Morning. I want us to have our own foldable mini camera quadcopter for next season. It's for walkers and travellers who'd carry one in a jacket pocket or day bag if it stayed under the 250 g registration line, so 249 g at take-off is the ceiling. Folded, with propellers on, it has to fit in 230 x 115 x 80 mm. People will open and fold it by hand, without tools, and the arms must stay put in flight. Someone will also push an open arm the wrong way, say 10 N at the motor. We'd sell about 50,000 a year.

In the air I want 21 minutes on a charge, hovering on 36 W, and peak thrust of at least 1.6 times the weight so that it copes with a breeze. Run it at 7.4 V nominal like the rest of our range. It shoots 4K. Seen from the aircraft, the camera must aim from straight down to 30° up, and correct 30° of lean and 15° of heading each way. It flies in dry weather up to 40 °C, from flat hard ground, and finds its own way home by satellite. Owners swap the battery without tools, and it mustn't be possible to fly with one half in. The battery charges from an ordinary USB-C lead. The aircraft also needs a USB-C data port (plug grips run to 12.35 x 6.5 mm) and a microSD slot (15 x 11 x 1 mm card). Owners will replace propellers themselves, so the wrong one must not go on.

We own the brand and a contract maker builds it. They mould plastics and rubber, die cast, press and bend sheet, turn, mill, forge small parts, weld, print and assemble boards. Their suppliers cover extrusions, springs, castings, motors, optics and cells. Show me how you'd lay it out.

**Design reasoning**

**What 249 g and 36 W demand**

1. Each rotor carries 0.249 × 9.81 / 4 = 0.61 N in hover. The thrust target asks for 0.98 N each at peak.
2. The propellers are 122 mm. Ideal hover power is 0.61^1.5 / √(2 × 1.2 × 0.0117) = 2.85 W each, or 11.4 W in all. With rotor, motor and driver together at an assumed 0.375, that is 30 W, plus about 4 W for electronics. Propellers of 100 mm would need 37 W before any electronics.
3. Two 3.7 V, 1,900 mAh pouch cells in series give 7.4 V and 14.1 Wh. The flight takes 36 × 0.35 = 12.6 Wh, or 90% of that. The cells weigh 54 g, so every other piece has to be thin.

**Folding four 122 mm propellers into 115 mm**

4. Fixed arms are out: the rear rotors stand 156 mm apart, so even with its blades laid fore and aft the machine would be 180 mm wide.
5. Four arms swinging at one level nearly fit. A pod and an arm beside each flank make 2 × (25 + 23.5 + 7.8) = 113 mm, with almost nothing left for gaps. The folded rotors on each side also lie 87 mm apart, so their blades would overlap by 35 mm at the same height.
6. The arms therefore fold on two levels. The rear pair turns 180° down and forward about oblique, level pins. The front pair then swings back 118° above it, about vertical pins. The front rotors stand 17.5 mm above the rear ones.
7. Folded, with every blade laid fore and aft, the machine measures 209 x 102 x 71 mm. It rests on the front legs and two belly feet.

**Arms that hold themselves open**

8. Each hinge has an acetal face cam, pressed by a coil spring onto a helical track. The ramp runs on past each stop, so the cam always pushes the arm home. The spring gives about 9.6 N/mm × 1.8 mm = 17 N.
9. Front: 17 N × 0.032 mm per degree × 57.3 = 31 N mm, against a rotor reaction of 13 N mm. Folding takes about 1 N at the motor.
10. Rear: the cam gives 22 N mm. An arm with its motor is about 20 g, at most 65 mm out, and asks 13 N mm. Thrust adds 1.1 × 64.8 = 71 N mm, but in the opening direction, onto two moulded stops.
11. One 1.5 mm plate of 7075-T6 bridges both front hinges and carries their stops. The 10 N push makes 570 N mm, or 143 N at 4 mm radius, on a face of 3.1 mm²: 46 MPa, against some 110 for moist PA6-GF30.
12. Thrust at 57 mm loads the front arm's 5 mm of pin bore with about 12 N at each end. The 2.5 mm pins are hardened stainless steel.

**Rotors**

13. Each propeller is driven directly by an outrunner with a 17.6 x 2.5 mm stator, wound for 2,050 rpm/V. Its torque constant is 4.7 mN m/A, so 3 A gives about 13 mN m after losses. That should turn the propeller at 11,800 rpm for 1.1 N. Hover takes about 7 mN m, against 8 rated.
14. A 2 mm shaft runs in two flanged bearings. The aluminium base is milled to a cross and the bell to four spokes, for lightness.
15. Dogs on the motor cap hold a wrong-handed propeller 3.2 mm up. Its screws reach 2.5 mm into the bell, and a standard 12 mm screw may be 0.35 mm longer. Over dogs of 2.6 mm such a screw could catch part of a turn.

**A steady picture under a shaking frame**

16. Three direct-drive motors in series give pan ±20°, roll ±35° and tilt from -110° to +35°. Even 15 g held 5 mm off an axis needs 0.74 mN m, against 2 rated. Gears would add play.
17. The gimbal hangs on four silicone dampers, and the satellite and inertial module stands on four thinner ones. Both should bounce near 72 Hz, half the hover speed of 145 Hz, so about a third of the shake passes.

**Body, battery and heat**

18. A PA6-GF30 frame carries everything. A PC-ABS deck over the battery takes the upper boards and ties the rear hinges together. The main board lies in the belly.
19. The pack slides in from behind onto blade contacts. Two uneven runners key it and its own latch holds it. Its tab ends 0.3 mm inside the door, so the door shuts only when the pack is home. A switch on the main board reaches up through the floor under the door's latch, and the rotors start only while the latched finger holds it down. In flight it is ignored. The pack is to charge through its own USB-C socket, so a spare can charge during a flight.
20. The 2 W video processor sits on a finned aluminium sink, with about 29 cm² on its fins and web. At 20 W/m²K it runs 34 K above the air.

**Making 50,000 a year**

- Frame, arms, hinge seats, caps, propellers, pan arm, yoke and gimbal base: injection moulded PA6-GF30, for stiffness. Walls are about 0.9 mm, with draft, and edges where the mould shuts on itself lean 3°.
- Shell, nose, belly, door, deck, legs and camera housing: injection moulded PC-ABS. The pack case and lid are its V0 grade, welded shut.
- Keys and dampers: moulded silicone.
- Motor bases, bells and lens ring: turned 6061-T6. Bases and bells are then drilled, tapped and milled.
- Hinge plate: pierced and blanked. Heat sink: extruded, sawn and drilled.
- Pins and shafts: cold headed, grooved and hardened. The shafts are also ground.
- Nose inserts: die-cut polycarbonate film.
- Bought: stators, magnet rings, bearings, gimbal motors, camera module, satellite module, cells, protection module, door switch, antennas, lamps, screws and clips.

**Wires across moving joints**

- Front leads wind 13 mm onto the knuckle and draw on service loops in the body.
- Rear leads roll in a loop inside the hinge barrel.
- Camera leads pass through the hollow shafts of the pan and roll motors, then through a hollow trunnion opposite the tilt motor.
- The main board's sockets all face the belly, so they are plugged before the cover closes.

**Assembly and service**

1. Build the motors, screw them to the arms and fit the legs.
2. Screw on the rear arms with their seats, then the nose and the loaded deck.
3. Press in the front pins. Add cams, springs and arms, draw the plate down with its screws, and clip the pins.
4. Hang the finished gimbal. Fit the door, keys and top shell.
5. Fit the main board and sink, plug the leads, and close the belly.
6. Fit caps and propellers, then slide in the pack.

Four screws open the belly, and two release a propeller.

**Check against the brief**

- 249 g: to be tested. The estimate is 248.8 g, with bought parts known only to about 3 g. They must be weighed, and any excess cut, before release.
- Folded size: met, 209 x 102 x 71 mm within 230 x 115 x 80.
- Folding by hand: met. Propellers must first be turned along the arms, and the rear arms go first. Holding in flight is to be tested; the cam and stop torques allow it.
- 10 N push: to be tested. The front stop is worked out; the rear stops and screws have to be before release.
- 21 minutes and 36 W: to be tested.
- Thrust: to be tested. 4 × 1.1 / 2.44 = 1.8 times the weight.
- 7.4 V: met, 2 × 3.7 V.
- 4K: met by the chosen camera module, but to be tested in hot air, where the processor gets less power.
- Camera angles: met as drawn: tilt -110° to +35°, roll ±35° and pan ±20° exceed each need by 5° or more. At full pan and roll together the yoke clears the chin by only 0.25 mm, and on the ground it clears the floor by about 0.1 mm. Tolerances can close both gaps, so the roll lugs must move in toward 30°, which leaves about 0.9 mm over the floor.
- Flat hard ground: open until the yoke's floor gap grows. Landing is to be tested, since the belly feet are only 2.4 mm up and the legs give; how far must be worked out. Grass needs a pad.
- 40 °C: to be tested. At 2 W the sink would reach 40 + 34 = 74 °C, above the video processor's 70 °C cut-off. Once its thermistor passes 65 °C, the controller therefore holds the processor to 1.3 W for the rest of the flight, which gives 40 + 34 × 1.3 / 2 = 62 °C; that costs frame rate. The airflow is assumed, so both this temperature and 4K at this power have to be tested. Parked it has no airflow, and can still reach the cut-off.
- Return by satellite: to be tested in flight.
- Battery swap: met without tools, by two finger latches; their strain over many swaps has to be worked out.
- USB-C charging: not shown. The pack's socket is 5 mm deep, but a standard plug is about 6.6 mm long, so a deeper socket and room for it are needed.
- Half-in pack: to be tested. More than 1.6 mm out, the contacts part and there is no power. Closer in, the pack can be live but unlatched; more than 0.3 mm out the door won't latch, and its switch keeps the rotors from starting. Latched, the door's finger lies 3.2 to 3.3 mm above the main board. Unlatched, its barb rides 0.7 mm up on the floor, which lifts the finger over the switch to about 3.6 mm. The switch works at 3.45 mm, so only 0.15 mm is left each way for tolerances. A switch nearer the finger's tip must widen that.
- Card slot: not shown. The opening suits the card and a fingertip, but the socket itself isn't drawn.
- Data port: not shown. The opening is 12.5 x 6.6 mm, which leaves the largest plug grip less than 0.1 mm a side. That is too little for tolerances, so the opening must grow. This socket isn't drawn either, and both must be.
- Wrong propeller: met. The longest screw reaches 2.5 + 0.35 = 2.85 mm, so over the 3.2 mm dogs it stops 0.35 mm short of the thread.
- 50,000 a year: not shown. The processes suit it, but mould cavities, cycle times and cost are still to be settled.

Two more points stay open. The camera hangs loose when off, since the gimbal has no brakes, and needs a guard for carrying that isn't drawn. Several screws need a slim driver.

design.py (build123d, millimetres) builds the pieces and their assembly, and ends with product, the parts list, where each made piece names the folder of its shop programs. Its other words: bodies: what moves as one, the first standing still; joins: how the copies of a body hold; joints: a tree, each at 0 in the pose drawn; stops: copies that meet at the end of a range; followers: pushed along until they touch; springs: their two ends; cables: drawn only; order: each copy with the way it comes from, and how far; show: about six seconds of the product at work; limbs: a latch, tab or flap that bends as part of its piece; yearly: how many are made in a year; spec: the ratings, loads, sizes and flows of such a product; drives: what moves each axis; tools: tool points with their payload; balances: it walks, flies, swims or balances. Part 1 of 4:

FILE: design.py
"""Folding mini camera quadcopter. The nose points to -y, and the front rotors stand on y = 0."""

from functools import cache
from math import atan2, cos, degrees, hypot, radians, sin, tan

from build123d import *


# ---- Mouldings
WALL, ROOF = 0.95, 0.92  # PC-ABS
THIN = 0.9  # filled nylon
DRAFT, SHUT_OFF = 0.8, 3  # of walls, and of edges along which the mould shuts on itself
CORNER = 0.5  # radius of inside corners, half the wall
PLAY, BOND, LEAD_IN = 0.1, 0.06, 0.2
SIDES = (1, -1)  # right, left
SCREW_D, SCREW_PILOT, SCREW_CLEAR, SCREW_BOSS = 1.4, 1.1, 1.6, 3.2
HINGE_SCREW_D, HINGE_PILOT, HINGE_CLEAR, HINGE_BOSS = 1.6, 1.25, 1.8, 3.8
MOTOR_SCREW_D, MOTOR_CLEAR = 1.6, 1.8

# ---- Rotor layout
FRONT_MOTOR = (75, 0)
REAR_MOTOR = (78, 127)
FRONT_SPLIT, REAR_SPLIT = 40, 22.5  # height of the seam between arm and leg
PROP_D = 122
FRONT_PARK, REAR_PARK = 90, -8  # angle of the right-hand blades
FRONT_STOW, REAR_STOW = 62, 63  # the turn that lays them along the folded arms

# ---- Body
SEAM, CHIN, LIP, KEEL, BELLY = 43, 29.5, 26.4, 18, 8  # heights
FLOOR = KEEL + WALL
NOSE_END, BAY_END, TAIL = -22, -1, 113
# y and half width at the seam; height of the flank's edge; half width, height and step of the centre panel; y and half width at the chin
BODY_ROWS = [
    (-40, 15.5, 44.2, 9, 44.7, 0.05, -38.4, 14.5),
    (-39, 18.5, 44.6, 11, 45.3, 0.05, -37.7, 17),
    (-36.5, 21.5, 45.2, 13, 46.4, 0.08, -35.6, 19.5),
    (-31, 26, 46.5, 16, 48.3, 0.1, -30.7, 22.7),
    (-24, 29.2, 48.4, 17.8, 50.4, 0.12, -24, 24.6),
    (-17, 29.6, 49.8, 18.3, 52.4, 0.15, -17, 24.9),
    (0, 27.7, 52.3, 18.4, 55.7, 0.7, 0, 24.7),
    (20, 25.5, 54.6, 18.2, 58.2, 0.8, 20, 24.4),
    (48, 24.6, 57, 17.2, 60.6, 0.8, 48, 23.8),
    (68, 23.6, 56.8, 16, 61.3, 0.8, 68, 23.1),
    (84, 23.6, 53, 15, 58.5, 0.8, 84, 23.1),
    (98, 23.4, 45, 13.5, 51.2, 0.8, 98, 22.9),  # the tail falls away under the rear discs
    (108, 22.9, 44.5, 12.5, 48, 0.6, 107.8, 22.4),
    (TAIL, 21.8, 44.5, 12.5, 47.2, 0.3, TAIL - 0.5, 21.4),
]
CROWN, PANEL_EDGE, BULGE, FLANK_DRAFT, END_LEAN = 0.03, 0.8, 0.64, 1.2, 0.03
KEY_AT, KEY_D, KEY_TOP, KEY_SLOPE, KEY_TURN = (21.2, -24), 9, 49.8, 18, 24
KEY_BUTTON, KEY_PROUD, KEY_WEB = 5.4, 0.6, 0.6
NECK_VENT = (22.4, 23.7, 17.5, 23)
EYE = [(17, 39.6, 2.2), (26.8, 40.4, 0.6), (23.6, 35.4, 6), (19.4, 32.4, 2.6), (17, 34.8, 3)]  # x, z
EYE_FLOOR, EYE_TURN, EYE_SHEET = (21, -32.7, 37), 47, 0.5
CHIN_SEAT = (12.7, 32.5)  # half width and top of the recess in the chin
NOSE_SCREW, NOSE_TAB, NOSE_TAB_HALF = (2.2, -33.6, 34), 1.15, 4.1
CHIN_SLOT, CHIN_SLOT_DEEP = (14.2, 17.4), 1.2
CHEEK_X, CHEEK_TIP, CHEEK_PANEL, CHEEK_RECESS = 19.6, 12, (20.3, 23), 0.3
SHELL_SCREWS = [(20.2, 13), (19.7, 90)]
DECK_SCREW = (25.6, -15)
BELLY_SCREWS = [(12.5, 15), (12.5, 89.5)]
SINK_SCREWS = [(-13.5, 52), (13.5, 52), (-13.5, 80)]
FLOOR_WINDOWS = [(-9.5, 9.5, 2.5, 17), (-15, 15, 19, 27.5), (-14.5, 14.5, 30.5, 48), (-9.5, 9.5, 83, 105)]  # the floor is shut between processor and pack
SIDE_WINDOWS = [(11.5, 21, 2.5, 7.8), (16.3, 20.5, 55, 68)]  # for lightness
LUG_W, LUG_T, LUG_BACK, POST_RIB = 4.2, 1.6, 0.3, 1  # the last two at the keel
BELLY_TUCK, BELLY_RAKE = 5.2, 9
BELLY_VENTS, BELLY_INLETS, OUTLET_Y = (58, 66, 74, 82), (-10, -5, 0, 5, 10), 97
SKID_AT, SKID_L, SKID_T = (7, 15, 2.4), 4, 1.4  # folded, it stands on two belly feet and the front legs
SENSOR_Y, SENSOR_PITCH, SENSOR_D = 88, 6, 4
USB_X, CARD_X = 7.5, -6.5

# ---- Battery and door
CELL, CELL_PAD, TAB_X = (34, 52, 7.6), (31, 0.8, 16.3), 10  # the pad keeps the board off the cells, and is slit for their tabs
PACK_HALF, PACK_FRONT, PACK_BACK, PACK_DRAFT = 18.4, 45.5, 105.6, 0.6
SILL, SILL_TOP = (108.1, 109.15), FLOOR + 1.6
RUNNERS, RUNNER_W = (-15, 11), 1  # uneven, so that they pass the sill's gaps one way round only
PACK_Z, PACK_RIM, LID_T = SILL_TOP + 0.2, 38.5, 1
PACK_GUIDES, GUIDE_TOP = (52, 99), 33.5
CATCH_ROOT, CATCH_X, CATCH_Y, CATCH_T, CATCH_BEND = -6.5, (4, 9), (106.5, 109), 2.4, 5.6  # the pack's own latch
CONTACT_Z, SOCKET, GUARD_BACK = 35.5, (14, 5), 5.8
CHARGE_SOCKET, CHARGE_MOUTH, CHARGE_TONGUE, CHARGE_DEEP = (8.94, 3.16), (8.34, 2.56), (6.7, 0.7), 5  # upright USB-C receptacle, under the blade socket
PLUG_GAP, PLUG_HEEL, BLADE_T, BLADE_REACH, BLADE_FLOAT = 0.3, 1.5, 0.4, 3, 0.3  # the pack stops on the frame, PLUG_GAP short of the connector's body
BLADES, BLADE_PITCH, BLADE_HOLE = 6, 2, 1.1
DOOR_HALF, DOOR_FACE, DOOR_AXIS, DOOR_PIN, DOOR_OPEN = 18.5, 111.3, (110.9, 41.3), 2.2, 93
DOOR_T, DOOR_LAP, DOOR_LOW, DOOR_PIN_END = 1.1, 0.9, FLOOR + 0.25, 20.8
DOOR_RIBS, DOOR_RIB_PITCH, DOOR_RIB_T, DOOR_RIB_L, DOOR_RIB_TIP, DOOR_RIB_DRAFT = 2, 20, 1, 10, 1.5, 0.6
DOOR_STOP_Z = 46.5  # the open door's ribs bear on the shell's tail, in line with its roof
LATCH_ROOT, LATCH_TIP, LATCH_T, LATCH_SLIT, LATCH_BEND = -13.5, 2, 2.5, 1.5, 5.1
LATCH_FRONT, LATCH_Y, BARB = 109.3, 111.2, 0.7
DOOR_SWITCH_AT, DOOR_PLUNGER, DOOR_PLUNGER_HOLE = (-4.5, 109.9), 0.8, 1.2  # on the main board, under the latch's finger

# ---- Deck and boards
DECK_T = 1
DECK = SEAM + DECK_T
DECK_HALF, DECK_FRONT = 16.5, -34
DECK_WINDOWS = [(-9.5, 9.5, -31, -26), (-9.5, 9.5, -17, -8), (-13.5, 13.5, -6, 8), (-7, 7, 10, 33), (-13.5, 13.5, 35.5, 39.8), (-13.5, 13.5, 51.5, 74.5), (-13.5, 13.5, 86, 91)]
BOARD_CORNER = 2
KEY_BOARD_T, KEY_SWITCH_H, KEY_GAP, KEY_SCREW = 0.8, 1.9, 0.4, (13.5, -23)  # KMR231G switches: 1.9 high, 3 N over 0.25
MAIN_BOARD, MAIN_Z, MAIN_T = (16, 23, 110.7), 15.2, 0.8  # half width, front, back
MOTOR_BOARD, MOTOR_BOARD_Z, MOTOR_BOARD_T = (18, 40, 86), 46.2, 0.8
MOTOR_BOARD_SCREWS = [(-13.5, 43), (13.5, 43), (0, 83)]
MAIN_REST, MOTOR_BOARD_REST, REST_D = (14.2, 29), (12, 83), 1.8  # pegs that back the plugs
PLUG_Y, CRADLE_T = 43, 1.1
CRADLE_BACK = PLUG_Y - PLUG_HEEL - CRADLE_T
FRONT_PLUG, REAR_PLUG, LAMP_PLUG, LINK_PLUG, KEY_PLUG = (11.5, 48.3), (11.5, 78.5), (5.3, 82.3), (0, 49.5), (0, -22.7)
# All the main board's sockets face the belly, and are plugged before its cover goes on
GIMBAL_PLUGS, CAMERA_PLUG, ANTENNA_PLUGS = [(6.5, 26), (0, 26), (-6.5, 26)], (2.8, 46), [(-3, 33.6), (-12, 33.6)]
MAIN_LINK_PLUG, GPS_PLUG, MAIN_KEY_PLUG = (9.5, 40.4), (11.3, 46), (9.5, 34)
GPS_Y, GPS_W, GPS_PITCH = 22, 25, 20
PROCESSOR_Y, PROCESSOR_W, PROCESSOR_H, PAD_T, PAD_SQUEEZE = 66, 11, 1.2, 1, 0.2
SINK_HALF, SINK_ENDS, SINK_FOOT, FIN_T, FIN_TIP, FIN_PITCH, FINS = 15.2, (49.5, 84.5), 1.3, 0.85, 9.25, 2.85, 9
SINK_SEAT = MAIN_Z - SINK_FOOT  # under the screws' heads
DAMPER_GAP, DAMPER_NECK, DAMPER_D, DAMPER_BEAD = 4, 2.6, 4, 3.6
DAMPER_WAIST, SENSOR_WAIST = 2, 1.1  # in 30 Shore A the 16 g gimbal and the 5 g sensor module both bounce at about 72 Hz, half the rotors' hovering speed
GIMBAL_DAMPERS = [(13, -31), (13, -11)]

# ---- Arms
ARM_W, ARM_H, ARM_EDGE = 7.8, 15, 1.6
POD_D, POD_H, POD_SEAT = 23.5, 6.5, 4.5
POD_WEB = POD_SEAT - 1
POD_LINE, POD_STEP = 3, 0.12  # a fine step round the pod
COLLAR_D, COLLAR_OFF, COLLAR_SLOPE = 20, 3.2, 35  # the pod's rim flares and rises toward the arm
POD_DOWELS, DOWEL_D, DOWEL_H = (10, 125, 260), 2, 1  # they locate the leg's bowl
RAMP = 16  # the arm's top falls to the pod from here
BOWL_R, BOWL_H, BOWL_DEEP = 10, 4.3, 7
FRONT_LEG = dict(top=(3.6, 1.6), tip=(0.2, 8.6))  # from the rotor axis, in the body's directions
REAR_FOOT = dict(top=(-3.6, 0), tip=(-11.4, 0))  # along and across the arm
LEG_SECTION = [(-3.9, -3.8, 0.6), (2, -3.8, 0.4), (4.1, -1, 1), (4.1, 3.8, 2), (-3.9, 3.8, 2)]
LEG_ROOT, LEG_HALF, LEG_TAPER, FOOT_TAPER, TOE_R = 2, 3.7, 0.87, 0.92, 2.8
FOOT_D, LAMP_Z, LAMP, LAMP_L = 12, 6, (3.8, 5.2), 7
LEG_SCREWS, FOOT_SCREWS, POD_SCREW_Z, POD_SCREW_GRIP = [(4.6, -4.4), (-4.6, -4.4)], [(4.6, -4.4)], -2.8, 1.1
STRIP_SCREW, STRIP_SCREW_Z, STRIP_KEYS = (-54, 0.5), 1.2, (-18, -34)
ROOT_SCREW, DIMPLE_D, DIMPLE = (16, 7), 5.4, 0.7  # from the hinge, and above the seam
ROOT_PAD = THIN + DIMPLE - ARM_W / 2
ANTENNA = (3.4, 0.5, 25)

# ---- Hinges
FRONT_HINGE = (29, 34)
REAR_HINGE, REAR_SKEW, SEAT_FACE = (27.3, 75, 29.9), 17.4, 23.6
FRONT_FOLD, REAR_FOLD = 118, 180
SHOULDER_R, SHOULDER_TOP, SHOULDER_FAIRING = 6.3, 57, 27
PLATE_Z, PLATE_T, PLATE_R, PLATE_EYE = 51, 1.5, 5, 2.7
PLATE_SCREW, PLATE_BAR = (-8.8, 5), (1, 5.5)  # from the hinge
KNUCKLE_D, ARM_ROOT, NECK_ROOF = 9.6, 7, 2.5
BARREL_D, BARREL_L, KINK = 16, 8, 10
SEAT_POST, SEAT_EAR, SEAT_SCREW, LOOM_R = 5, 1.4, 9.8, 5.7
PIN_D, PIN_HOLE, PIN_SEAT, PIN_GRIP = 2.5, 2.58, 2.47, 13.2  # the pin is pressed into frame or seat, and the arm runs on it
PIN_HEAD, PIN_GROOVE, PIN_END = (5.2, 0.8), (1.9, 0.6), 0.75  # groove for DIN 6799 1.9
CAM_D, CAM_T, CAM_RIM, CAM_KEY, CAM_ROOM = 7.6, 1.2, 0.8, 1.6, 6.9  # greased
CAM_REST, CAM_LIFT, CAM_STEEP = 0.2, 1, 0.6  # the cam above its face with the arm home; its lift to the crest, and how much of that is on the steep ramp
GATE_FLAT, GATE_ANGLE = 3.3, 45  # a flat between lobe and key keeps the gate's stub 0.6 off the arm's bore
CAM_TIP, CAM_OVER = 4, 12  # degrees: half a lobe's tip, and how far the ramp runs on past each stop, so that the cam always presses the arm home
# Rise for each degree (30 degrees of ramp), and each lobe's angle and radii. The rear arm makes half a turn, so each of its lobes has a track of its own.
FRONT_CAM = (0.032, ((0, 2.6, CAM_D / 2), (180, 2.6, CAM_D / 2)))
REAR_CAM = (0.023, ((0, 2.9, CAM_D / 2), (180, 1.7, 2.7)))
SPRING_D, SPRING_WIRE, SPRING_COILS, SPRING_FREE = 6.1, 0.8, 2.5, 7.3  # 17 N at either end, 27 N on the crest
STOP_ARC, PEG_W, PEG_H, HORN_H, HORN_EDGE = 76, 4, 1.4, 4.4, 1.7  # the front arm's stop and the rear arm's two
SEAT_RIB, DECK_PEG_D, DECK_PEG_HOLE = 18.9, 2, 2.3

# ---- Rotor motors; heights from the pod's seat
BASE_D, BASE_T, BASE_PILOT, BASE_PCD = 14.8, 2.2, (8, 0.8), 11.5
BASE_HUB, BASE_FILLET, HOLE_WALL = 8.2, 2.5, 0.8  # the flange is milled to a cross, for lightness
LEAD_R, LEAD_HOLE, LOOM_D = 5.5, 2, 1.4
TUBE_D, TUBE_TOP, STATOR_SEAT = 6.5, 11, (7.6, 4.8)
BEARING = dict(bore=2, outer=5, width=2.5, flange=6.2, flange_t=0.6, race=3.2)  # MF52ZZ
BEARING_SEAT = BEARING["outer"] - 0.01  # light press fit, N7; the flanges take the thrust
STATOR_D, STATOR_H, SLOTS, POLES = 17.6, 2.5, 12, 14
BELL_D, BELL_TOP_D, BELL_LOW, BELL_TOP, BELL_WEB, BELL_BEVEL = 21.8, 21.1, 2.6, 13.8, 0.6, 0.3
BELL_BORE, MAGNET_D, MAGNET_H, MAGNET_TOP = 20.1, 20.4, 3, 7.6
BACK_IRON, MAGNET_T, MAGNET_W = 0.75, 0.45, 3  # the steel ring alone returns the flux, for the bell is aluminium
BOSS_D, BOSS_TOP, PROP_PCD = 9.7, 15.8, 6.5
BELL_WINDOW_D, BELL_FILLET, BELL_SPOKE = 19, 1.8, 2.4  # four windows under the cap, for lightness
SHAFT_D, SHAFT_COLLAR, SHAFT_GROOVE = 2, 3.2, (1.5, 0.5)  # groove for DIN 6799 1.5
BELL_HOLE, SHAFT_SEAT = SHAFT_D, SHAFT_D + 0.02  # press fit
SHAFT_CLIP = -BASE_PILOT[1] - BEARING["flange_t"] - 0.05
SHAFT_END = SHAFT_CLIP - 1.1
CAP_D, CAP_RIM, CAP_TOP = 20.4, BELL_TOP + PLAY, 17
SHAFT_PILOT, SHAFT_TOP = SHAFT_D - 0.02, CAP_TOP + 2.8  # the shaft's ground end centres cap and propeller
DOG_START, DOG_ARC, DOG_H, SPOKE_ANGLE = 12, 50, 3.2, 32  # a propeller of the wrong hand stands on the cap's dogs, where its screws don't reach
HUB_D, HUB_H, HUB_WEB, HUB_WIDEST = 13.4, 9.8, 8.3, 8.8
CAMBER = 0.04  # share of the chord
BLADE_WALL, BLADE_TAIL, BLADE_EDGE = 0.94, 1.2, 0.4  # the section keeps a wall that the mould fills up to a short tail, which tapers to the trailing edge
AEROFOIL = (0.38, 0.6, 0.47)  # control heights of each face, from the nose, as shares of the thickness
# radius, chord, blade angle, thickness, height of the chord's middle above the hub's foot
BLADE_ROWS = [(5.8, 5.6, 34, 2, 6.5), (9, 8.6, 33, 1.6, 6), (13, 13.8, 31, 1.3, 5), (17, 18, 27, 1.15, 4.6), (21, 19, 24.5, 1.1, 4.6), (27, 18.4, 21, 1.1, 5.1),
              (35, 16.2, 16.5, 1.1, 5.9), (43, 13.2, 13.5, 1.1, 6.6), (50, 10, 11.5, 1.05, 7.1), (56, 7.8, 10, 1.05, 7.4), (PROP_D / 2 - 0.1, 6.8, 9.5, 1, 7.6)]

# ---- Gimbal
TILT_Y, TILT_Z, PAN_Y = -28.3, 14.6, -22
PAN_RANGE, ROLL_RANGE, TILT_RANGE = [-20, 20], [-35, 35], [-110, 35]  # pan and roll end on moulded lugs, tilt on its motor's own stops
CAMERA_HALF, CAMERA_LOW, CAMERA_HIGH, CAMERA_FRONT, CAMERA_BACK = 9.6, -7, 8, -8.2, 7
CAMERA_WALL, CAMERA_SCREWS = 1.2, [(7.3, 5.7), (-7.3, -4.7)]
RING_D, RING_H, RING_SPIGOT, WINDOW_D, WINDOW_T, LENS_D = 14.6, 1.3, (10, 2), 11.8, 0.5, 8
RING_BEVEL, WINDOW_SEAT, WINDOW_PLAY = 0.9, 0.7, 0.3
MODULE_W, MODULE_SEAT, MODULE_RIB = 8.5, 7.2, (2.85, 4)  # the camera module's square body, and its board behind the housing's face
CASE_D, CASE_L, ROTOR_D, ROTOR_L, AIR = 12, 3.5, 12.8, 1.8, 0.2
DRIVE_L = ROTOR_L + AIR + CASE_L
STUB_D, STUB_FLATS, STUB_L, STUB_BORE, DRIVE_PCD = 5, 4.2, 2.2, 3, 8  # the leads' plugs, 2.2 x 1.2 in section, pass the bores endwise
DRIVE_THREAD, DRIVE_GRIP, GIMBAL_SCREW_L, IDLER_BORE, IDLER_RACE, IDLER_W = 2.2, 1.1, 2.5, 8, 9.6, 2.5
CUP_D, CUP_EDGE, CUP_PAD, ROLL_PAD = 13.9, 2, 0.8, 1.8  # the pads leave room for the leads behind the motors
YOKE_HALF = CAMERA_HALF + DRIVE_L + CUP_PAD + THIN
YOKE_FRONT, YOKE_BACK, YOKE_BAR, YOKE_ARM, YOKE_SCREW, YOKE_EAR = 12.4, 17, 3.1, 2.6, 4.7, 1.1
ROLL_Y = TILT_Y + YOKE_BACK
ROLL_TURN, ROLL_WAY = 20, 3  # the roll stator is turned so that its motor's own stops lie beyond the lugs; width of the leads' way down to it
PAN_W, PAN_TOP, PAN_BEAM, PAN_STOP, PAN_STOP_D = 9, 1, 3, 7.5, 2
GIMBAL_PLATE = SEAM - DAMPER_GAP - DECK_T
PAN_Z = GIMBAL_PLATE - DRIVE_L

# ---- Worked out
FRONT_REACH = hypot(FRONT_MOTOR[0] - FRONT_HINGE[0], FRONT_MOTOR[1] - FRONT_HINGE[1])
FRONT_SWEEP = degrees(atan2(FRONT_MOTOR[1] - FRONT_HINGE[1], FRONT_MOTOR[0] - FRONT_HINGE[0]))
REAR_POD = (Vector(*REAR_MOTOR) - Vector(*REAR_HINGE[:2])).rotate(Axis.Z, REAR_SKEW)
REAR_KNEE = Vector(PLAY + BARREL_L / 2, KINK)
REAR_REACH = (REAR_POD - REAR_KNEE).length
REAR_SWEEP = degrees(atan2(REAR_POD.Y - REAR_KNEE.Y, REAR_POD.X - REAR_KNEE.X))
REAR_DROP = REAR_SPLIT - REAR_HINGE[2]
SEAT_DEPTH = (REAR_HINGE[0] - SEAT_FACE) / cos(radians(REAR_SKEW))
SEAT_Y = REAR_HINGE[1] + SEAT_DEPTH * sin(radians(REAR_SKEW))
DECK_PEGS = [(SEAT_RIB + 1.2, SEAT_Y)]
CAM_LOBE = CAM_REST + CAM_LIFT + PLAY
SPRING_FITTED = CAM_ROOM - CAM_REST - CAM_T
ROOT_FACE = ROOT_SCREW[1] * tan(radians(DRAFT)) - ARM_W / 2
CELL_Y = PACK_BACK - WALL - 0.4 - CELL[1] / 2
CHARGE_Z = CONTACT_Z - (SOCKET[1] + CHARGE_SOCKET[1]) / 2 - PLAY
KNUCKLE_FACES = (SEAM + PLAY - FRONT_SPLIT, PLATE_Z - PLAY - FRONT_SPLIT)
FAIRING_Z = FRONT_SPLIT + ARM_H + 0.3
PIN_FOOT = PLATE_Z + PLATE_T + PLAY - PIN_GRIP
SINK_TOP = MAIN_Z - PROCESSOR_H - PAD_T + PAD_SQUEEZE
SINK_WEB = (FINS - 1) / 2 * FIN_PITCH - FIN_T / 2
WELL_TOP = MAIN_Z - 1.4
PLATE_POSTS = [(FRONT_HINGE[0] + PLATE_SCREW[0], FRONT_HINGE[1] + way * PLATE_SCREW[1]) for way in SIDES]
MAIN_BACKING = [(k * MAIN_REST[0], MAIN_REST[1]) for k in (-1, 0, 1)]
ADD, CUT, KEEP, TOOL = Mode.ADD, Mode.SUBTRACT, Mode.INTERSECT, Mode.PRIVATE


# ======== Sketches and features


def slope(angle):
    return tan(radians(angle))


def pairs(points):
    """Each point on the right and on the left."""
    return [(side * x, *rest) for x, *rest in points for side in SIDES]


def outline(*corners):
    """A polygon through (u, v), or (u, v, corner radius)."""
    clockwise = sum(a[0] * b[1] - a[1] * b[0] for a, b in zip(corners, corners[1:] + corners[:1])) < 0
    face = Face(Wire.make_polygon([corner[:2] for corner in (corners[::-1] if clockwise else corners)]))
    for u, v, radius in (corner for corner in corners if len(corner) == 3 and corner[2]):
        face = face.fillet_2d(radius, [face.vertices().sort_by_distance((u, v, 0))[0]])
    return face


def oblong(u0, u1, v0, v1, radius=0):
    return outline((u0, v0, radius), (u1, v0, radius), (u1, v1, radius), (u0, v1, radius))


def both_halves(*corners):
    """An outline from its right half."""
    return outline(*corners, *((-u, *rest) for u, *rest in reversed(corners)))


def disc(d, at=(0, 0)):
    return Pos(*at) * Face(Wire.make_circle(d / 2))


def flatted(d, flats):
    """A circle with two flats, across v."""
    u, v = (d * d - flats * flats) ** 0.5 / 2, flats / 2
    return Face(Wire([Edge.make_three_point_arc((u, -v), (d / 2, 0), (u, v)), Edge.make_line((u, v), (-u, v)), Edge.make_three_point_arc((-u, v), (-d / 2, 0), (-u, -v)), Edge.make_line((-u, -v), (u, -v))]))


def level(axis, at):
    """The sketch plane square to an axis: u, v are x, y for "z"; x, z for "y"; y, z for "x"."""
    return {"z": Plane.XY.offset(at), "y": Plane.XZ.offset(-at), "x": Plane.YZ.offset(at)}[axis]


def pad(sketch, start, end, axis="z", draft=0.0, mode=ADD, place=Location()):
    """Extrudes a sketch along an axis; with draft it narrows toward the end."""
    solid = extrude(sketch, abs(end - start), taper=draft, mode=TOOL).solid()
    solid = place * level(axis, start).location * (solid.mirror(Plane.XY) if (end > start) == (axis == "y") else solid)
    return solid if mode == TOOL else add(solid, mode=mode)


def post(d, points, start, end, axis="z", draft=DRAFT, mode=ADD, place=Location()):
    """Round bosses that narrow toward their end."""
    plane, length = level(axis, start), abs(end - start)
    way = plane.z_dir * (-1 if (end > start) == (axis == "y") else 1)
    planes = [Plane(plane.from_local_coords(point), x_dir=plane.x_dir, z_dir=way) for point in points]
    solids = [place * (Solid.make_cone(d / 2, d / 2 - length * slope(draft), length, at) if draft else Solid.make_cylinder(d / 2, length, at)) for at in planes]
    return solids if mode == TOOL else add(solids, mode=mode)


def holes(d, points, start, end, axis="z", draft=0.0, place=Location()):
    post(d, points, start, end, axis, draft, CUT, place)


def turned(*corners, mode=ADD):
    """Revolves a profile of (radius, z) about z."""
    return revolve(Plane.XZ * outline(*corners), Axis.Z, mode=mode)


def on_both_sides(solid, mode=ADD):
    add([solid, solid.mirror(Plane.YZ)], mode=mode)


def corners_of(solid, hollow=True):
    """The edges where faces meet at over 45 degrees: the inside corners, or the outside ones."""
    sides = {}
    for face in solid.faces():
        for edge in face.edges():
            sides.setdefault(edge, []).append(face.normal_at(edge @ 0.5))
    sharp = {edge: normals[0].cross(normals[-1]) for edge, normals in sides.items() if normals[0].get_angle(normals[-1]) > 45}
    return ShapeList(edge for edge, turn in sharp.items() if (turn.dot(edge % 0.5) < 0) == hollow)


def other_hand(piece, plane=Plane.XZ):
    with BuildPart() as part:
        add(mirror(piece, plane, mode=TOOL))
    return part.part


# ======== The body's skin


@cache
def stations(count=44):
    """BODY_ROWS at closer steps, on curves that never overshoot them."""
    steps = [hypot(b[0] - a[0], b[1] - a[1]) ** 0.7 for a, b in zip(BODY_ROWS, BODY_ROWS[1:])]
    rates = [[(v - u) / step for u, v in zip(a, b)] for a, b, step in zip(BODY_ROWS, BODY_ROWS[1:], steps)]
    slopes = [rates[0], *([2 * p * q / (p + q) if p * q > 0 else 0 for p, q in zip(a, b)] for a, b in zip(rates, rates[1:])), rates[-1]]
    rows = []
    for i in range(count):
        run, k = i * sum(steps) / (count - 1), 0
        while k < len(steps) - 1 and run > steps[k]:
            run, k = run - steps[k], k + 1
        t, h = run / steps[k], steps[k]
        rows.append([(1 + 2 * t) * (1 - t) ** 2 * a + t * (1 - t) ** 2 * h * p + t * t * (3 - 2 * t) * b + t * t * (t - 1) * h * q
                     for a, b, p, q in zip(BODY_ROWS[k], BODY_ROWS[k + 1], slopes[k], slopes[k + 1])])
    return rows


def neighbours(rows):
    return zip([rows[0], *rows[:-1]], rows, [*rows[1:], rows[-1]])


@cache
def canopy(wall=0.0):
    """The body above the seam: skirt, rounded edge, sloping flank and crowned centre panel. With a wall, the room inside it."""
    sections = []
    for before, (y, half, edge, panel, top, step, *_), after in neighbours(stations()):
        run = after[0] - before[0]
        half -= wall * min(hypot(1.06, (after[1] - before[1]) / run), 3)
        foot = top - CROWN * panel - step
        drop = wall * min(hypot(1, (after[4] - before[4]) / run, (foot - edge) / (half - panel)), 1.25)
        edge, top, foot, low = edge - drop, top - drop, foot - drop, SEAM - 2 * wall
        panel -= 0.5 * wall
        corner, crease = Vector(half - 0.03 * (edge - SEAM), edge), Vector(panel + PANEL_EDGE, foot)
        rim = Vector(half + 0.03 * (SEAM - low), low)
        blend = min(0.6 * (edge + drop - SEAM), 2) * (1 - 0.35 * wall)
        right = [rim, corner + (rim - corner).normalized() * blend, corner, corner + (crease - corner).normalized() * blend, crease, Vector(panel, foot + step)]
        lean = END_LEAN * (1 - 2 * (y - BODY_ROWS[0][0]) / (TAIL - BODY_ROWS[0][0]))
        r, l, (peak,) = ([Vector(side * p.X, y + lean * (p.Y - SEAM), p.Y) for p in points] for side, points in ((1, right), (-1, right), (1, [Vector(0, top + CROWN * panel)])))
        sections.append(Wire([Edge.make_line(r[0], r[1]), Edge.make_bezier(*r[1:4]), Edge.make_line(r[3], r[4]), Edge.make_line(r[4], r[5]), Edge.make_bezier(r[5], peak, l[5]),
                              Edge.make_line(l[5], l[4]), Edge.make_line(l[4], l[3]), Edge.make_bezier(*l[3:0:-1]), Edge.make_line(l[1], l[0]), Edge.make_line(l[0], r[0])]))
    return Solid.make_loft(sections)


def flank_points(share, inset):
    """The right flank in plan, between chin (share 0) and seam (1), set in by inset."""
    points = [Vector(row[7] + share * (row[1] - row[7]), row[6] + share * (row[0] - row[6])) for row in stations()]
    front, back = points[0].Y + inset, points[-1].Y - inset
    points = [point + (after - before).normalized().rotate(Axis.Z, 90) * inset for before, point, after in neighbours(points)]
    return [(point.X, point.Y + (front - points[0].Y) * max(1 - k / 3, 0) + (back - points[-1].Y) * max(1 - (len(points) - 1 - k) / 3, 0)) for k, point in enumerate(points)]


def waterline(points, z):
    right, left = ([Vector(side * x, y, z) for x, y in points] for side in SIDES)
    steps = list(range(len(points)))
    return Wire([Edge.make_spline(right, parameters=steps), Edge.make_line(right[-1], left[-1]), Edge.make_spline(left[::-1], parameters=steps), Edge.make_line(left[0], right[0])])


@cache
def topsides(wall=0.0):
    """The body between seam and chin, which flares out at the nose."""
    return Solid.make_loft([waterline(flank_points(share, wall), z) for share, z in ((0, CHIN), (BULGE, (CHIN + SEAM) / 2), (1, SEAM))])


@cache
def hull(wall=0.0):
    """The body between seam and keel."""
    tuck = (CHIN - KEEL) * slope(FLANK_DRAFT)
    lower = Solid.make_loft([waterline(flank_points(0, wall + tuck), KEEL), waterline(flank_points(0, wall), CHIN)])
    return Solid(Shell([face for solid in (lower, topsides(wall)) for face in solid.faces() if abs(face.center().Z - CHIN) > 0.01]))


def keel_half(y, wall=0.0):
    """Half the body's width at the keel."""
    points = flank_points(0, wall + (CHIN - KEEL) * slope(FLANK_DRAFT))
    (x0, y0), (x1, y1) = next(((a, b) for a, b in zip(points, points[1:]) if b[1] >= y), points[-2:])
    return x0 + (x1 - x0) * (y - y0) / (y1 - y0)


@cache
def belly(wall=0.0):
    """The body below the keel; its front is raked behind the gimbal."""
    sections = []
    for z, share in ((BELLY + wall, 1 - 0.13 * wall), ((BELLY + KEEL) / 2, 0.4), (KEEL, 0)):
        front, back = BAY_END + share * BELLY_RAKE + 1.5 * wall, TAIL - 0.75 - share - 1.03 * wall
        ys = [front + (back - front) * k / 24 for k in range(25)]
        sections.append(waterline([(keel_half(y) - share * BELLY_TUCK - 1.22 * wall, y) for y in ys], z))
    return Solid.make_loft(sections)


def shoulder_plan(inset=0.0, root=19, fairing=90):
    """Round the right front hinge; its rear edge runs in to the body at the fairing's angle."""
    (x, y), r = FRONT_HINGE, SHOULDER_R - inset
    rear = Vector(x, y) + Vector(r, 0).rotate(Axis.Z, fairing)
    corners = [rear, (root, rear.Y + (rear.X - root) * slope(90 - fairing)), (root, y - r), (x, y - r)]
    return Face(Wire([Edge.make_three_point_arc((x, y - r), (x + r, y), rear), *Wire.make_polygon(corners, close=False).edges()]))


@cache
def shoulder(wall=0.0):
    """The top shell's hood over the right front hinge."""
    x, y = FRONT_HINGE
    with BuildPart() as part:
        pad(shoulder_plan(wall, fairing=90 if wall else SHOULDER_FAIRING), PLATE_Z - wall, SHOULDER_TOP + 4, draft=2)
        split(bisect_by=Plane((x, y, SHOULDER_TOP - wall), z_dir=(0.06, -0.045, 1)), keep=Keep.BOTTOM)
        if not wall:
            fillet(part.faces().sort_by(Axis.Z)[-1].edges().sort_by(Axis.X)[1:], 0.7)
            pad(outline((y + 3, PLATE_Z), (TAIL, PLATE_Z), (TAIL, FAIRING_Z), (y + 3, FAIRING_Z)), 0, 40, "x", mode=CUT)  # the folded arm lies under the fairing
            pad(shoulder_plan(0.02), PLATE_Z, FAIRING_Z, draft=2)
    return part.part.solid()


# ======== Body pieces


def arm_window():
    y = FRONT_HINGE[1]
    return pad(outline((y - 9, SEAM - 1), (y + 7.5, SEAM - 1), (y + 7.2, PLATE_Z + 0.2, 0.6), (y - 8.5, PLATE_Z + 0.2, 1.2)), 22, 40, "x", mode=TOOL)


def make_top_shell():
    door_keeper = oblong(DOOR_HALF + 0.3, DOOR_HALF + 1.4, DOOR_AXIS[0] - 0.7, DOOR_AXIS[0] + 0.7)
    nose_tab = oblong(8, 12, BODY_ROWS[0][0] + 1.5, BODY_ROWS[0][0] + 2.5)
    with BuildPart() as room:
        add(canopy(ROOF))
        pad(oblong(-40, 40, BODY_ROWS[0][0] + 1, TAIL - 1), SEAM - 1, 70, draft=1.7, mode=KEEP)
        on_both_sides(shoulder(1))
        holes(SCREW_BOSS, pairs(SHELL_SCREWS), DECK, 62, draft=-DRAFT)
        for x, y in SHELL_SCREWS:  # ribs tie the bosses to the skirt
            on_both_sides(pad(oblong(x, x + 9, y - 0.45, y + 0.45), DECK + 0.5, 62, draft=-0.6, mode=TOOL), CUT)
        for tab in (door_keeper, nose_tab):
            on_both_sides(pad(tab, SEAM - 2, 50, mode=TOOL), CUT)
    with BuildPart() as part:
        add(canopy())
        on_both_sides(shoulder())
        add(room.part, mode=CUT)
        for tab in (door_keeper, nose_tab):
            on_both_sides(pad(tab, SEAM, DOOR_AXIS[1] + DOOR_PIN / 2 + PLAY, mode=TOOL))
        on_both_sides(arm_window(), CUT)
        holes(SCREW_PILOT, pairs(SHELL_SCREWS), DECK, DECK + 4.4)
        holes(KEY_D + 0.3, pairs([KEY_AT]), DECK, 60)
        on_both_sides(pad(oblong(*NECK_VENT, 0.6), 50, 60, mode=TOOL), CUT)
    return part.part


def eye_plane(out=0.0):
    """The floor of the right eye, or a plane so far ahead of it."""
    x, y, z = EYE_FLOOR
    return Plane((x, y - out, z), x_dir=Vector(1, 0).rotate(Axis.Z, EYE_TURN), z_dir=Vector(0, -1).rotate(Axis.Z, EYE_TURN))


def eye_outline(grown=1.0, shift=0.0):
    return outline(*((((x - EYE_FLOOR[0]) * grown + shift) / cos(radians(EYE_TURN)), (z - EYE_FLOOR[2]) * grown - shift / 2, radius * grown) for x, z, radius in EYE))


def nose_joint(z):
    """y of the frame's front face, which leans back above and below the chin."""
    return NOSE_END + abs(z - CHIN) * slope(DRAFT)


def nose_band():
    """What the nose takes of the body: it narrows toward the front."""
    front = BODY_ROWS[0][0] - 1
    taper = (NOSE_END - front) * slope(0.6)
    return pad(outline((front, CHIN + taper), (NOSE_END, CHIN + 0.02), (nose_joint(SEAM), SEAM - 0.02), (front, SEAM - taper)), -40, 40, "x", mode=TOOL)


def make_nose():
    front, (screw_x, screw_y, screw_z) = BODY_ROWS[0][0] - 1, NOSE_SCREW
    with BuildPart() as room:
        add(topsides(1.3))
        on_both_sides(pad(oblong(-16, 16, -10, 10), -WALL, 8, mode=TOOL, place=eye_plane().location), CUT)
        holes(SCREW_BOSS, pairs([(screw_x, screw_z)]), screw_y, front, "y", -DRAFT)
    with BuildPart() as part:
        add(topsides())
        add(room.part, mode=CUT)
        add(nose_band(), mode=KEEP)
        on_both_sides(Solid.make_loft([eye_plane() * eye_outline().wire(), eye_plane(6) * eye_outline(1.4, 1.2).wire()]), CUT)
        half, top = CHIN_SEAT
        chin = BODY_ROWS[0][6]
        pad(outline((front, CHIN), (chin + 0.3, CHIN), (chin - 0.2, top), (front, top)), -half, half, "x", mode=CUT)
        holes(SCREW_PILOT, pairs([(screw_x, screw_z)]), screw_y, screw_y - 3.8, "y")
    return part.part


def lug_block(x, y):
    """A lug on the right flank, drawn down through the floor. Its sides lean, for the mould shuts along them."""
    half = LUG_W / 2 + (SEAM - KEEL + 1) * slope(SHUT_OFF)
    return pad(oblong(x - half, 32, y - half, y + half), KEEL - 1, SEAM + 1, draft=SHUT_OFF, mode=TOOL)


def lug_shafts():
    """The ways up through the floor to the frame's right-hand lugs. A rib stays under each post of the hinge plate."""
    spans = [(x, y, -LUG_W, LUG_W) for x, y in SHELL_SCREWS] + [(x, y, way * POST_RIB / 2, way * LUG_W) for x, y in PLATE_POSTS for way in SIDES]
    return [(lug_block(x, y) & pad(oblong(0, keel_half(y, THIN) - LUG_BACK, y + start, y + end, CORNER + 0.2), KEEL - 0.5, SEAM - LUG_T, draft=0.6, mode=TOOL)).solid() for x, y, start, end in spans]


def helical(profile, foot):
    """Wedges round z, one for each stretch of a profile of (angle, z), which reach from that profile to the height foot."""
    def section(a, b, share):
        angle, z = (u + (v - u) * share for u, v in zip(a, b))
        return Wire.make_polygon([(0.8, 0, foot), (CAM_D, 0, foot), (CAM_D, 0, z), (0.8, 0, z)]).rotate(Axis.Z, angle)

    return [Solid.make_loft([section(a, b, k / 5) for k in range(6)]) for a, b in zip(profile, profile[1:])]


def band(inner, outer, low, high):
    """A ring about z, or a disc if inner is 0."""
    return Solid.revolve(Plane.XZ * oblong(inner, outer, low, high), 360, Axis.Z)


@cache
def cam_track(cam, fold):
    """The hollows below z = 0 that a cam's lobes run in: each climbs a steep ramp from either stop, and then a gentle one to the crest at half the fold."""
    lead, lobes = cam
    home = CAM_REST - CAM_LOBE
    floor = home - CAM_OVER * lead
    rise = [(CAM_TIP - CAM_OVER - 2, floor - 2 * lead), (CAM_TIP + CAM_STEEP / lead, home + CAM_STEEP)]
    hill = helical([*rise, (fold / 2, home + CAM_LIFT), *((fold - angle, z) for angle, z in rise[::-1])], floor - 1)
    hollows = {}
    for angle, inner, outer in lobes:
        ring = hollows.get(inner) or band(inner - PLAY if inner > PIN_D / 2 + THIN else 0, outer + PLAY, floor, PLAY).rotate(Axis.Z, angle - 30)
        hollows[inner] = ring.cut(*(wedge.rotate(Axis.Z, angle) for wedge in hill)).solid()
    return list(hollows.values())


def cheek_side():
    return outline((nose_joint(CHEEK_TIP), CHEEK_TIP), (NOSE_END + 5, CHEEK_TIP), (BAY_END, KEEL - 1), (BAY_END, LIP), (nose_joint(LIP), LIP))


def nose_seat():
    return pad(outline((-45, CHIN - 0.03), (NOSE_END, CHIN - 0.03), (nose_joint(SEAM + 1), SEAM + 1), (-45, SEAM + 1)), -40, 40, "x", mode=TOOL)


def door_seat(end=TAIL + 1):
    return pad(both_halves((DOOR_HALF + DOOR_LAP + 0.15, FLOOR), (DOOR_HALF + DOOR_LAP + 0.45, SEAM + 1)), DOOR_FACE, end, "y", mode=TOOL)


def seat_holes():
    """The ways through the right flank for the rear arm's wires, its pin and its seat's screws."""
    z = REAR_HINGE[2]
    return [pad(oblong(SEAT_Y, SEAT_Y + LOOM_R + 1.7, z - 1.6, z + 1.6, 1.5), SEAT_FACE + 1, PACK_HALF, "x", mode=TOOL),
            *post(CAM_D + 1, [(SEAT_Y + 0.2, z)], SEAT_FACE + 1, PACK_HALF, "x", mode=TOOL),
            *post(HINGE_PILOT, [(SEAT_Y, z + way * SEAT_SCREW) for way in SIDES], SEAT_FACE + 1, PACK_HALF, "x", 0, TOOL)]

def make_frame():
    hinge_x, hinge_y = FRONT_HINGE
    door_y, door_z = DOOR_AXIS
    tab_x, tab_y, tab_z = NOSE_SCREW
    lean, bearing = (PACK_RIM - GUIDE_TOP) * slope(PACK_DRAFT), DOOR_PIN / 2 + PLAY
    guide = PACK_HALF - lean + PLAY
    with BuildPart() as room:
        add(hull(THIN))
        pad(oblong(-40, 40, BAY_END, TAIL), KEEL - 1, FLOOR, mode=CUT)  # battery floor
        pad(oblong(-40, 40, BAY_END, BAY_END + 1.25), FLOOR, CHIN + 2, draft=0.6, mode=CUT)  # back of the gimbal bay
        ribs = [pad(oblong(SEAT_RIB, 32, SEAT_Y - 1.6, SEAT_Y + 1.6), SEAM + 1, KEEL, draft=-0.6, mode=TOOL)]  # takes the rear hinge's screws
        ribs.append(pad(oblong(PACK_HALF - 3.2, 32, PACK_FRONT - 0.9, PACK_FRONT + lean), GUIDE_TOP, KEEL, draft=-PACK_DRAFT, mode=TOOL))  # battery stop
        ribs += [pad(outline((guide, y), (32, y), (32, y + WALL), (guide + 0.3, y + WALL), (guide, y + 0.45)), GUIDE_TOP, KEEL, draft=-PACK_DRAFT, mode=TOOL) for y in PACK_GUIDES]
        ribs.append(pad(oblong(DOOR_HALF - 1, 32, door_y - bearing - THIN, TAIL), SEAM + 1, KEEL, draft=-0.6, mode=TOOL))  # door post
        add(ribs + [rib.mirror(Plane.YZ) for rib in ribs], mode=CUT)
        fillet(corners_of(room.part, hollow=False).filter_by_position(Axis.Y, BAY_END - 1, door_y - 1).filter_by_position(Axis.Z, KEEL + PLAY, SEAM - PLAY), CORNER)
        for x, y in SHELL_SCREWS + PLATE_POSTS:
            on_both_sides(lug_block(x, y), CUT)
        on_both_sides(pad(oblong(DECK_SCREW[0] - 1.5, 34, DECK_SCREW[1] - 1.5, DECK_SCREW[1] + 1.5, 1.4), SEAM + 1, CHIN - 1, draft=-0.6, mode=TOOL), CUT)
    with BuildPart() as cheek:
        knee, tip = keel_half(BAY_END) - 0.05, CHEEK_X + 1.4
        pad(outline((CHEEK_X, CHEEK_TIP), (tip, CHEEK_TIP), (knee, KEEL), (knee - 0.3, KEEL), (knee - 0.2, CHIN), (knee + 2.8, (CHIN + SEAM) / 2), (knee + 4.5, SEAM), (CHEEK_X + 0.4, SEAM)), NOSE_END - 1, NOSE_END + 3, "y")
        pad(outline(*((nose_joint(z), z) for z in (CHEEK_TIP, CHIN, SEAM)), (NOSE_END + 1.15, SEAM), (NOSE_END + 1.5, CHEEK_TIP)), 0, 40, "x", mode=KEEP)
        run_out = (knee - 1.15 + 1.4 * (knee - tip) / (KEEL - CHEEK_TIP), KEEL + 1.4)  # the fin's inside runs on into the flank, without a ledge
        fin = pad(outline((tip - 1.15, CHEEK_TIP), (tip, CHEEK_TIP), (knee, KEEL), run_out), NOSE_END, BAY_END, "y", mode=TOOL)
        add(fin & pad(cheek_side(), 0, 40, "x", mode=TOOL))
    with BuildPart() as ledge:  # lower lug of the front hinge
        pad(shoulder_plan(root=23), SEAM, PIN_FOOT, draft=2)
        pad(shoulder_plan(1.1, 25.3), PIN_FOOT, SEAM - LUG_T - THIN, mode=CUT)
        post(PIN_HEAD[0] + 0.4, [FRONT_HINGE], SEAM, PIN_FOOT)
    with BuildPart() as part:
        add(hull())
        on_both_sides(ledge.part.solid())
        add(room.part, mode=CUT)
        add(nose_seat(), mode=CUT)
        pad(outline((-45, LIP), (nose_joint(LIP), LIP), (nose_joint(CHEEK_TIP), CHEEK_TIP), (-45, CHEEK_TIP)), -40, 40, "x", mode=CUT)  # gimbal bay
        on_both_sides(cheek.part.solid())
        fillet(corners_of(part.part).filter_by_position(Axis.Y, NOSE_END + 1, NOSE_END + 2), CORNER)  # behind the cheeks
        panel = outline((-45, CHEEK_TIP - 1), *((nose_joint(z) + CHEEK_RECESS, z) for z in (CHEEK_TIP - 1, LIP - PLAY)), (-45, LIP - PLAY))
        on_both_sides(pad(panel, *CHEEK_PANEL, "x", mode=TOOL), CUT)
        pad(oblong(-NOSE_TAB_HALF, NOSE_TAB_HALF, BODY_ROWS[0][6] + 0.5, tab_y + NOSE_TAB + 0.05), CHIN - 0.03, CHIN - 1)
        pad(oblong(-NOSE_TAB_HALF, NOSE_TAB_HALF, tab_y - 0.05, tab_y + NOSE_TAB + 0.05), CHIN - 0.03, tab_z + 1.8, draft=0.6)
        cuts = lug_shafts() + seat_holes()
        cuts.append(pad(oblong(tab_x - SCREW_CLEAR / 2, tab_x + SCREW_CLEAR / 2, tab_z - SCREW_CLEAR / 2, SEAM, 0.7), tab_y - 1, tab_y + 2, "y", mode=TOOL))
        cuts.append(pad(oblong(door_y - bearing, door_y + bearing, door_z - bearing, SEAM + 2, bearing - 0.01), 0, DOOR_PIN_END + 0.2, "x", mode=TOOL))
        cuts.append(pad(oblong(*CHIN_SLOT, -45, tab_y), CHIN - CHIN_SLOT_DEEP, SEAM, mode=TOOL))
        cuts += [Pos(hinge_x, hinge_y, SEAM) * Rot(0, 0, FRONT_SWEEP) * hollow for hollow in cam_track(FRONT_CAM, FRONT_FOLD)]
        on_both_sides(pad(Pos(SEAT_Y, REAR_HINGE[2]) * seat_footprint(), SEAT_FACE - 0.9, SEAT_FACE, "x", mode=TOOL))
        for tool in cuts:
            on_both_sides(tool, CUT)
        post(HINGE_BOSS, pairs(PLATE_POSTS), SEAM, PLATE_Z)
        post(DECK_PEG_D, pairs(DECK_PEGS), SEAM, DECK, draft=2)  # the deck ties the rear hinges together
        holes(HINGE_PILOT, pairs(PLATE_POSTS), PLATE_Z, PLATE_Z - 5.2)
        holes(PIN_SEAT, pairs([FRONT_HINGE]), PIN_FOOT, SEAM)
        holes(SCREW_CLEAR, pairs(SHELL_SCREWS), SEAM - LUG_T, SEAM)
        holes(SCREW_PILOT, pairs([DECK_SCREW]), SEAM, SEAM - 4)
        pad(both_halves((DOOR_HALF + 0.15, FLOOR), (DOOR_HALF + 0.45, SEAM + 1)), door_y - 3, TAIL + 1, "y", mode=CUT)  # doorway
        add(door_seat(), mode=CUT)
        pad(oblong(-LATCH_TIP - 0.5, LATCH_TIP + 0.5, LATCH_FRONT, LATCH_Y + 0.15), KEEL, FLOOR, mode=CUT)  # the door's catch
        holes(DOOR_PLUNGER_HOLE, [DOOR_SWITCH_AT], KEEL, FLOOR)  # way for the door switch's plunger
        ends = [-DOOR_HALF - 1.5, *(x + way * (RUNNER_W / 2 + 0.4) for x in RUNNERS for way in (-1, 1)), DOOR_HALF + 1.5]
        for start, end in zip(ends[::2], ends[1::2]):  # the sill keys the pack, and catches its latch
            pad(oblong(start, end, *SILL), FLOOR, SILL_TOP)
        pad(both_halves((4, FLOOR + 5), (5, SEAM)), BAY_END - 1, BAY_END + 2, "y", mode=CUT)  # way for air and the gimbal's cable
        for window in FLOOR_WINDOWS:
            pad(oblong(*window, 2), KEEL, FLOOR, mode=CUT)
        for window in SIDE_WINDOWS:
            on_both_sides(pad(oblong(*window, 2), KEEL, FLOOR, mode=TOOL), CUT)
        post(SCREW_BOSS + 0.4, SINK_SCREWS + pairs(BELLY_SCREWS[1:]), KEEL, MAIN_Z + MAIN_T)
        post(SCREW_BOSS + 0.4, pairs(BELLY_SCREWS[:1]), KEEL, MAIN_Z)
        post(REST_D, MAIN_BACKING, KEEL, MAIN_Z + MAIN_T)
        holes(SCREW_PILOT, SINK_SCREWS + pairs(BELLY_SCREWS), MAIN_Z, FLOOR)
    return part.part


def belly_ports():
    """For a USB-C plug, whose grip is 12.35 x 6.5 at most, and for a fingertip on the microSD card, 11 x 1, which a push ejects by 4."""
    return [oblong(USB_X - 6.25, USB_X + 6.25, MAIN_Z - 5, MAIN_Z + 1.6, 2.5), oblong(CARD_X - 6.25, CARD_X + 6.25, MAIN_Z - 4.5, KEEL + 2.5, 2)]


def make_belly_cover():
    wells = pairs(BELLY_SCREWS)
    with BuildPart() as room:
        add(belly(WALL))
        holes(5, wells, MAIN_Z, BELLY, draft=-DRAFT)
        fillet(room.edges().filter_by_position(Axis.Z, BELLY, WELL_TOP), CORNER)
    with BuildPart() as part:
        add(belly())
        fillet(part.faces().sort_by(Axis.Z)[0].edges(), 1.5)
        add(room.part, mode=CUT)
        post(REST_D, pairs([MAIN_REST]), BELLY + WALL, MAIN_Z)
        x, y, z = SKID_AT
        sole, root = (Pos(x, y, height) * oblong(-t / 2, t / 2, -run / 2, run / 2, 0.5).wire() for height, t, run in ((z, SKID_T - 0.2, SKID_L), (BELLY, SKID_T, 2.5 * SKID_L)))
        on_both_sides(Solid.make_loft([sole, root], ruled=True))
        fillet(corners_of(part.part), CORNER)
        holes(3.25, wells, BELLY, WELL_TOP, draft=DRAFT)
        holes(SCREW_CLEAR, wells, WELL_TOP, MAIN_Z)
        with BuildSketch(Plane.XY.offset(BELLY - 1)):
            with Locations([(0, y) for y in BELLY_VENTS]):
                SlotOverall(26, 3)
            with Locations([(x, BAY_END + 5.2) for x in BELLY_INLETS]):
                SlotOverall(4.4, 2.6, rotation=90)
            with Locations([(x, OUTLET_Y) for x in BELLY_INLETS]):
                SlotOverall(8, 2.6, rotation=90)
            with Locations((0, SENSOR_Y)), GridLocations(SENSOR_PITCH, 0, 3, 1):
                Circle(SENSOR_D / 2 + 0.25)
        extrude(amount=KEEL - BELLY + 1, taper=DRAFT, mode=CUT)
        for port in belly_ports():
            pad(port, TAIL - 5, TAIL, "y", mode=CUT)
    return part.part


def make_door():
    """Battery door. A finger along its lower edge springs a barb into the floor, and ribs stop it when it is open."""
    y, z = DOOR_AXIS
    skin, finger = DOOR_FACE + DOOR_T, DOOR_LOW + LATCH_T
    barrel = skin - y
    stop = Vector(y, z) + Vector(TAIL - END_LEAN * (DOOR_STOP_Z - SEAM) - y, DOOR_STOP_Z - z).rotate(Axis.Z, -DOOR_OPEN)
    with BuildPart() as rib:
        pad(oblong(-DOOR_RIB_T / 2, DOOR_RIB_T / 2, DOOR_LOW, stop.Y + (stop.X - skin) * slope(DOOR_RIB_DRAFT)), skin, stop.X, "y", DOOR_RIB_DRAFT)
        pad(outline((skin, z), (stop.X, z), (stop.X, stop.Y - DOOR_RIB_TIP), (skin, stop.Y - DOOR_RIB_L)), -DOOR_RIB_T, DOOR_RIB_T, "x", mode=KEEP)
    with BuildPart() as part:
        pad(both_halves((DOOR_HALF + DOOR_LAP, DOOR_LOW, 0.6), (DOOR_HALF + DOOR_LAP + 0.2, z - barrel), (DOOR_HALF + 0.2, z - barrel), (DOOR_HALF + 0.2, z)), DOOR_FACE, skin, "y")
        post(2 * barrel, [DOOR_AXIS], -DOOR_HALF - 0.2, DOOR_HALF + 0.2, "x", 0)
        post(DOOR_PIN, [DOOR_AXIS], -DOOR_PIN_END, DOOR_PIN_END, "x", 0)
        with GridLocations(DOOR_RIB_PITCH, 0, DOOR_RIBS, 1):
            add(rib.part)
        slit = outline((LATCH_ROOT, finger), (LATCH_TIP, finger), (LATCH_TIP, FLOOR), (LATCH_TIP + 1, FLOOR), (LATCH_TIP + 1, finger + LATCH_SLIT), (LATCH_ROOT, finger + LATCH_SLIT))
        pad(slit, DOOR_FACE, skin, "y", mode=CUT)
        catch = outline((TAIL, finger), (LATCH_FRONT, finger), (LATCH_FRONT, DOOR_LOW), (LATCH_Y - 0.4, FLOOR - BARB), (LATCH_Y, FLOOR - BARB), (LATCH_Y, DOOR_LOW),
                        (DOOR_FACE + 0.5, DOOR_LOW), (DOOR_FACE + 0.5, DOOR_LOW + 0.8), (TAIL, DOOR_LOW + 0.8))
        pad(oblong(0.2 - DOOR_HALF, -LATCH_TIP, DOOR_LOW, finger), DOOR_FACE, LATCH_FRONT, "y")
        pad(oblong(-LATCH_TIP, LATCH_TIP, DOOR_LOW, finger), DOOR_FACE, skin, "y", mode=CUT)
        pad(catch, -LATCH_TIP, LATCH_TIP, "x")  # its tab ends flush with the tail, over a notch for a fingernail
        pad(outline((0.2 - DOOR_HALF, finger), (LATCH_ROOT, finger), (LATCH_ROOT, finger + 2), (1.2 - DOOR_HALF, finger + 8), (0.2 - DOOR_HALF, finger + 8)), DOOR_FACE, LATCH_FRONT + 0.6, "y")  # the finger's root
    return part.part


def damper_seats():
    return pairs(GIMBAL_DAMPERS), pairs([(GPS_PITCH / 2, GPS_Y + way * GPS_PITCH / 2) for way in SIDES])


def plug_pocket():
    """The blade connector's way down through the deck, which closes on its body behind the blades."""
    ease = (DECK - CONTACT_Z + 2) * slope(0.6)
    half = SOCKET[0] / 2 + CORNER + ease
    return pad(oblong(-half, half, PLUG_Y - PLUG_HEEL - ease, PACK_FRONT + BLADE_REACH + 1, CORNER + ease), DECK, CONTACT_Z - 2, draft=0.6, mode=TOOL)


def cradle():
    """The block under the deck that takes the blades' push off the solder. Its open side leans, for the mould shuts there."""
    half, mouth = SOCKET[0] / 2 + CORNER + CRADLE_T, PACK_FRONT - 0.5
    block = pad(oblong(-half, half, CRADLE_BACK, PACK_FRONT), SEAM, CONTACT_Z - 1, draft=0.6, mode=TOOL)
    return block.split(Plane((0, mouth, SEAM), z_dir=(0, 1, -slope(SHUT_OFF))), Keep.BOTTOM)


def make_deck():
    """Roof of the battery tunnel, which carries the gimbal and the upper boards."""
    edge = [(DECK_HALF, DECK_FRONT, 3), (DECK_HALF, KEY_AT[1] - 5), (KEY_AT[0] + 3, KEY_AT[1] - 5, 2), (DECK_SCREW[0] + 2, KEY_AT[1] + 2, 3), (DECK_SCREW[0] + 2, DECK_SCREW[1] + 2.4, 2), (DECK_HALF, DECK_SCREW[1] + 7, 2)]
    for x, y in (SHELL_SCREWS[0], *DECK_PEGS, SHELL_SCREWS[1]):
        edge += [(DECK_HALF, y - 4, 1), (x + 2, y - 2.2, 1.5), (x + 2, y + 2.2, 1.5), (DECK_HALF, y + 4, 1)]
    with BuildPart() as part:
        pad(both_halves(*edge), SEAM, DECK)
        rail, end = PACK_RIM + LID_T + PLAY, SHELL_SCREWS[1][1] + 3
        on_both_sides(pad(oblong(DECK_HALF - 1, DECK_HALF, BAY_END - 5, end), SEAM, rail, draft=DRAFT, mode=TOOL))  # rails over the battery
        pad(outline((end - 4, rail), (end, rail), (end, rail + 1.5)), -DECK_HALF, DECK_HALF, "x", mode=CUT)
        add(cradle())
        pad(oblong(0.5 - DECK_HALF, DECK_HALF - 0.5, CRADLE_BACK, CRADLE_BACK + 1), SEAM, SEAM - 2.8, draft=0.6)
        pad(oblong(0.5 - SEAT_RIB, SEAT_RIB - 0.5, SEAT_Y - 0.55, SEAT_Y + 0.55), SEAM, SEAM - 2.8, draft=DRAFT)  # strut between the rear hinges
        roots = corners_of(part.part).filter_by_position(Axis.X, 0.8 - DECK_HALF, DECK_HALF - 0.8).group_by(Axis.Z)[-1]
        fillet(roots - roots.filter_by_position(Axis.Y, PACK_FRONT - 1, PACK_FRONT), CORNER)
        add(plug_pocket(), mode=CUT)
        for window in DECK_WINDOWS:
            pad(oblong(*window, 2), SEAM, DECK, mode=CUT)
        post(SCREW_BOSS + 0.2, MOTOR_BOARD_SCREWS, DECK, MOTOR_BOARD_Z)
        post(REST_D, pairs([MOTOR_BOARD_REST]), DECK, MOTOR_BOARD_Z)
        post(SCREW_BOSS, pairs([KEY_SCREW]), SEAM, SEAM - 2.2)
        holes(SCREW_PILOT, MOTOR_BOARD_SCREWS + pairs([KEY_SCREW]), SEAM - 3, MOTOR_BOARD_Z)
        holes(SCREW_CLEAR, pairs([DECK_SCREW, *SHELL_SCREWS]), SEAM, DECK)
        holes(DECK_PEG_HOLE, pairs(DECK_PEGS), SEAM, DECK)
        holes(DAMPER_NECK, sum(damper_seats(), []), SEAM, DECK)
    return part.part


def make_eye():
    with BuildPart() as part:
        with BuildSketch():
            add(eye_outline())
            offset(amount=-0.15)
            add(Pos(-0.35, 0) * eye_outline(), mode=KEEP)
        extrude(amount=EYE_SHEET / 2, both=True)
    return part.part


def make_key():
    """A blue silicone key, whose face slopes with the nose. Its raised middle hangs in a thin web."""
    height = KEY_TOP - DECK - KEY_BOARD_T

    def up_to(d, below, draft=DRAFT):
        (column,) = post(d, [(0, 0)], 0, 2 * height, draft=draft, mode=TOOL)
        return column.split(Plane(Pos(0, 0, height - below) * Rot(KEY_SLOPE, 0, 0)), Keep.BOTTOM)

    with BuildPart() as part:
        add([up_to(KEY_D + 0.15, 0), up_to(KEY_D + 1.4, 1.6)])
        add(up_to(KEY_D - 1.6, KEY_WEB), mode=CUT)
        add(up_to(KEY_BUTTON, -KEY_PROUD, 0) - up_to(KEY_D, KEY_WEB))
        post(2.4, [(0, 0)], height - PLAY, KEY_SWITCH_H + KEY_GAP)  # plunger
    return part.part
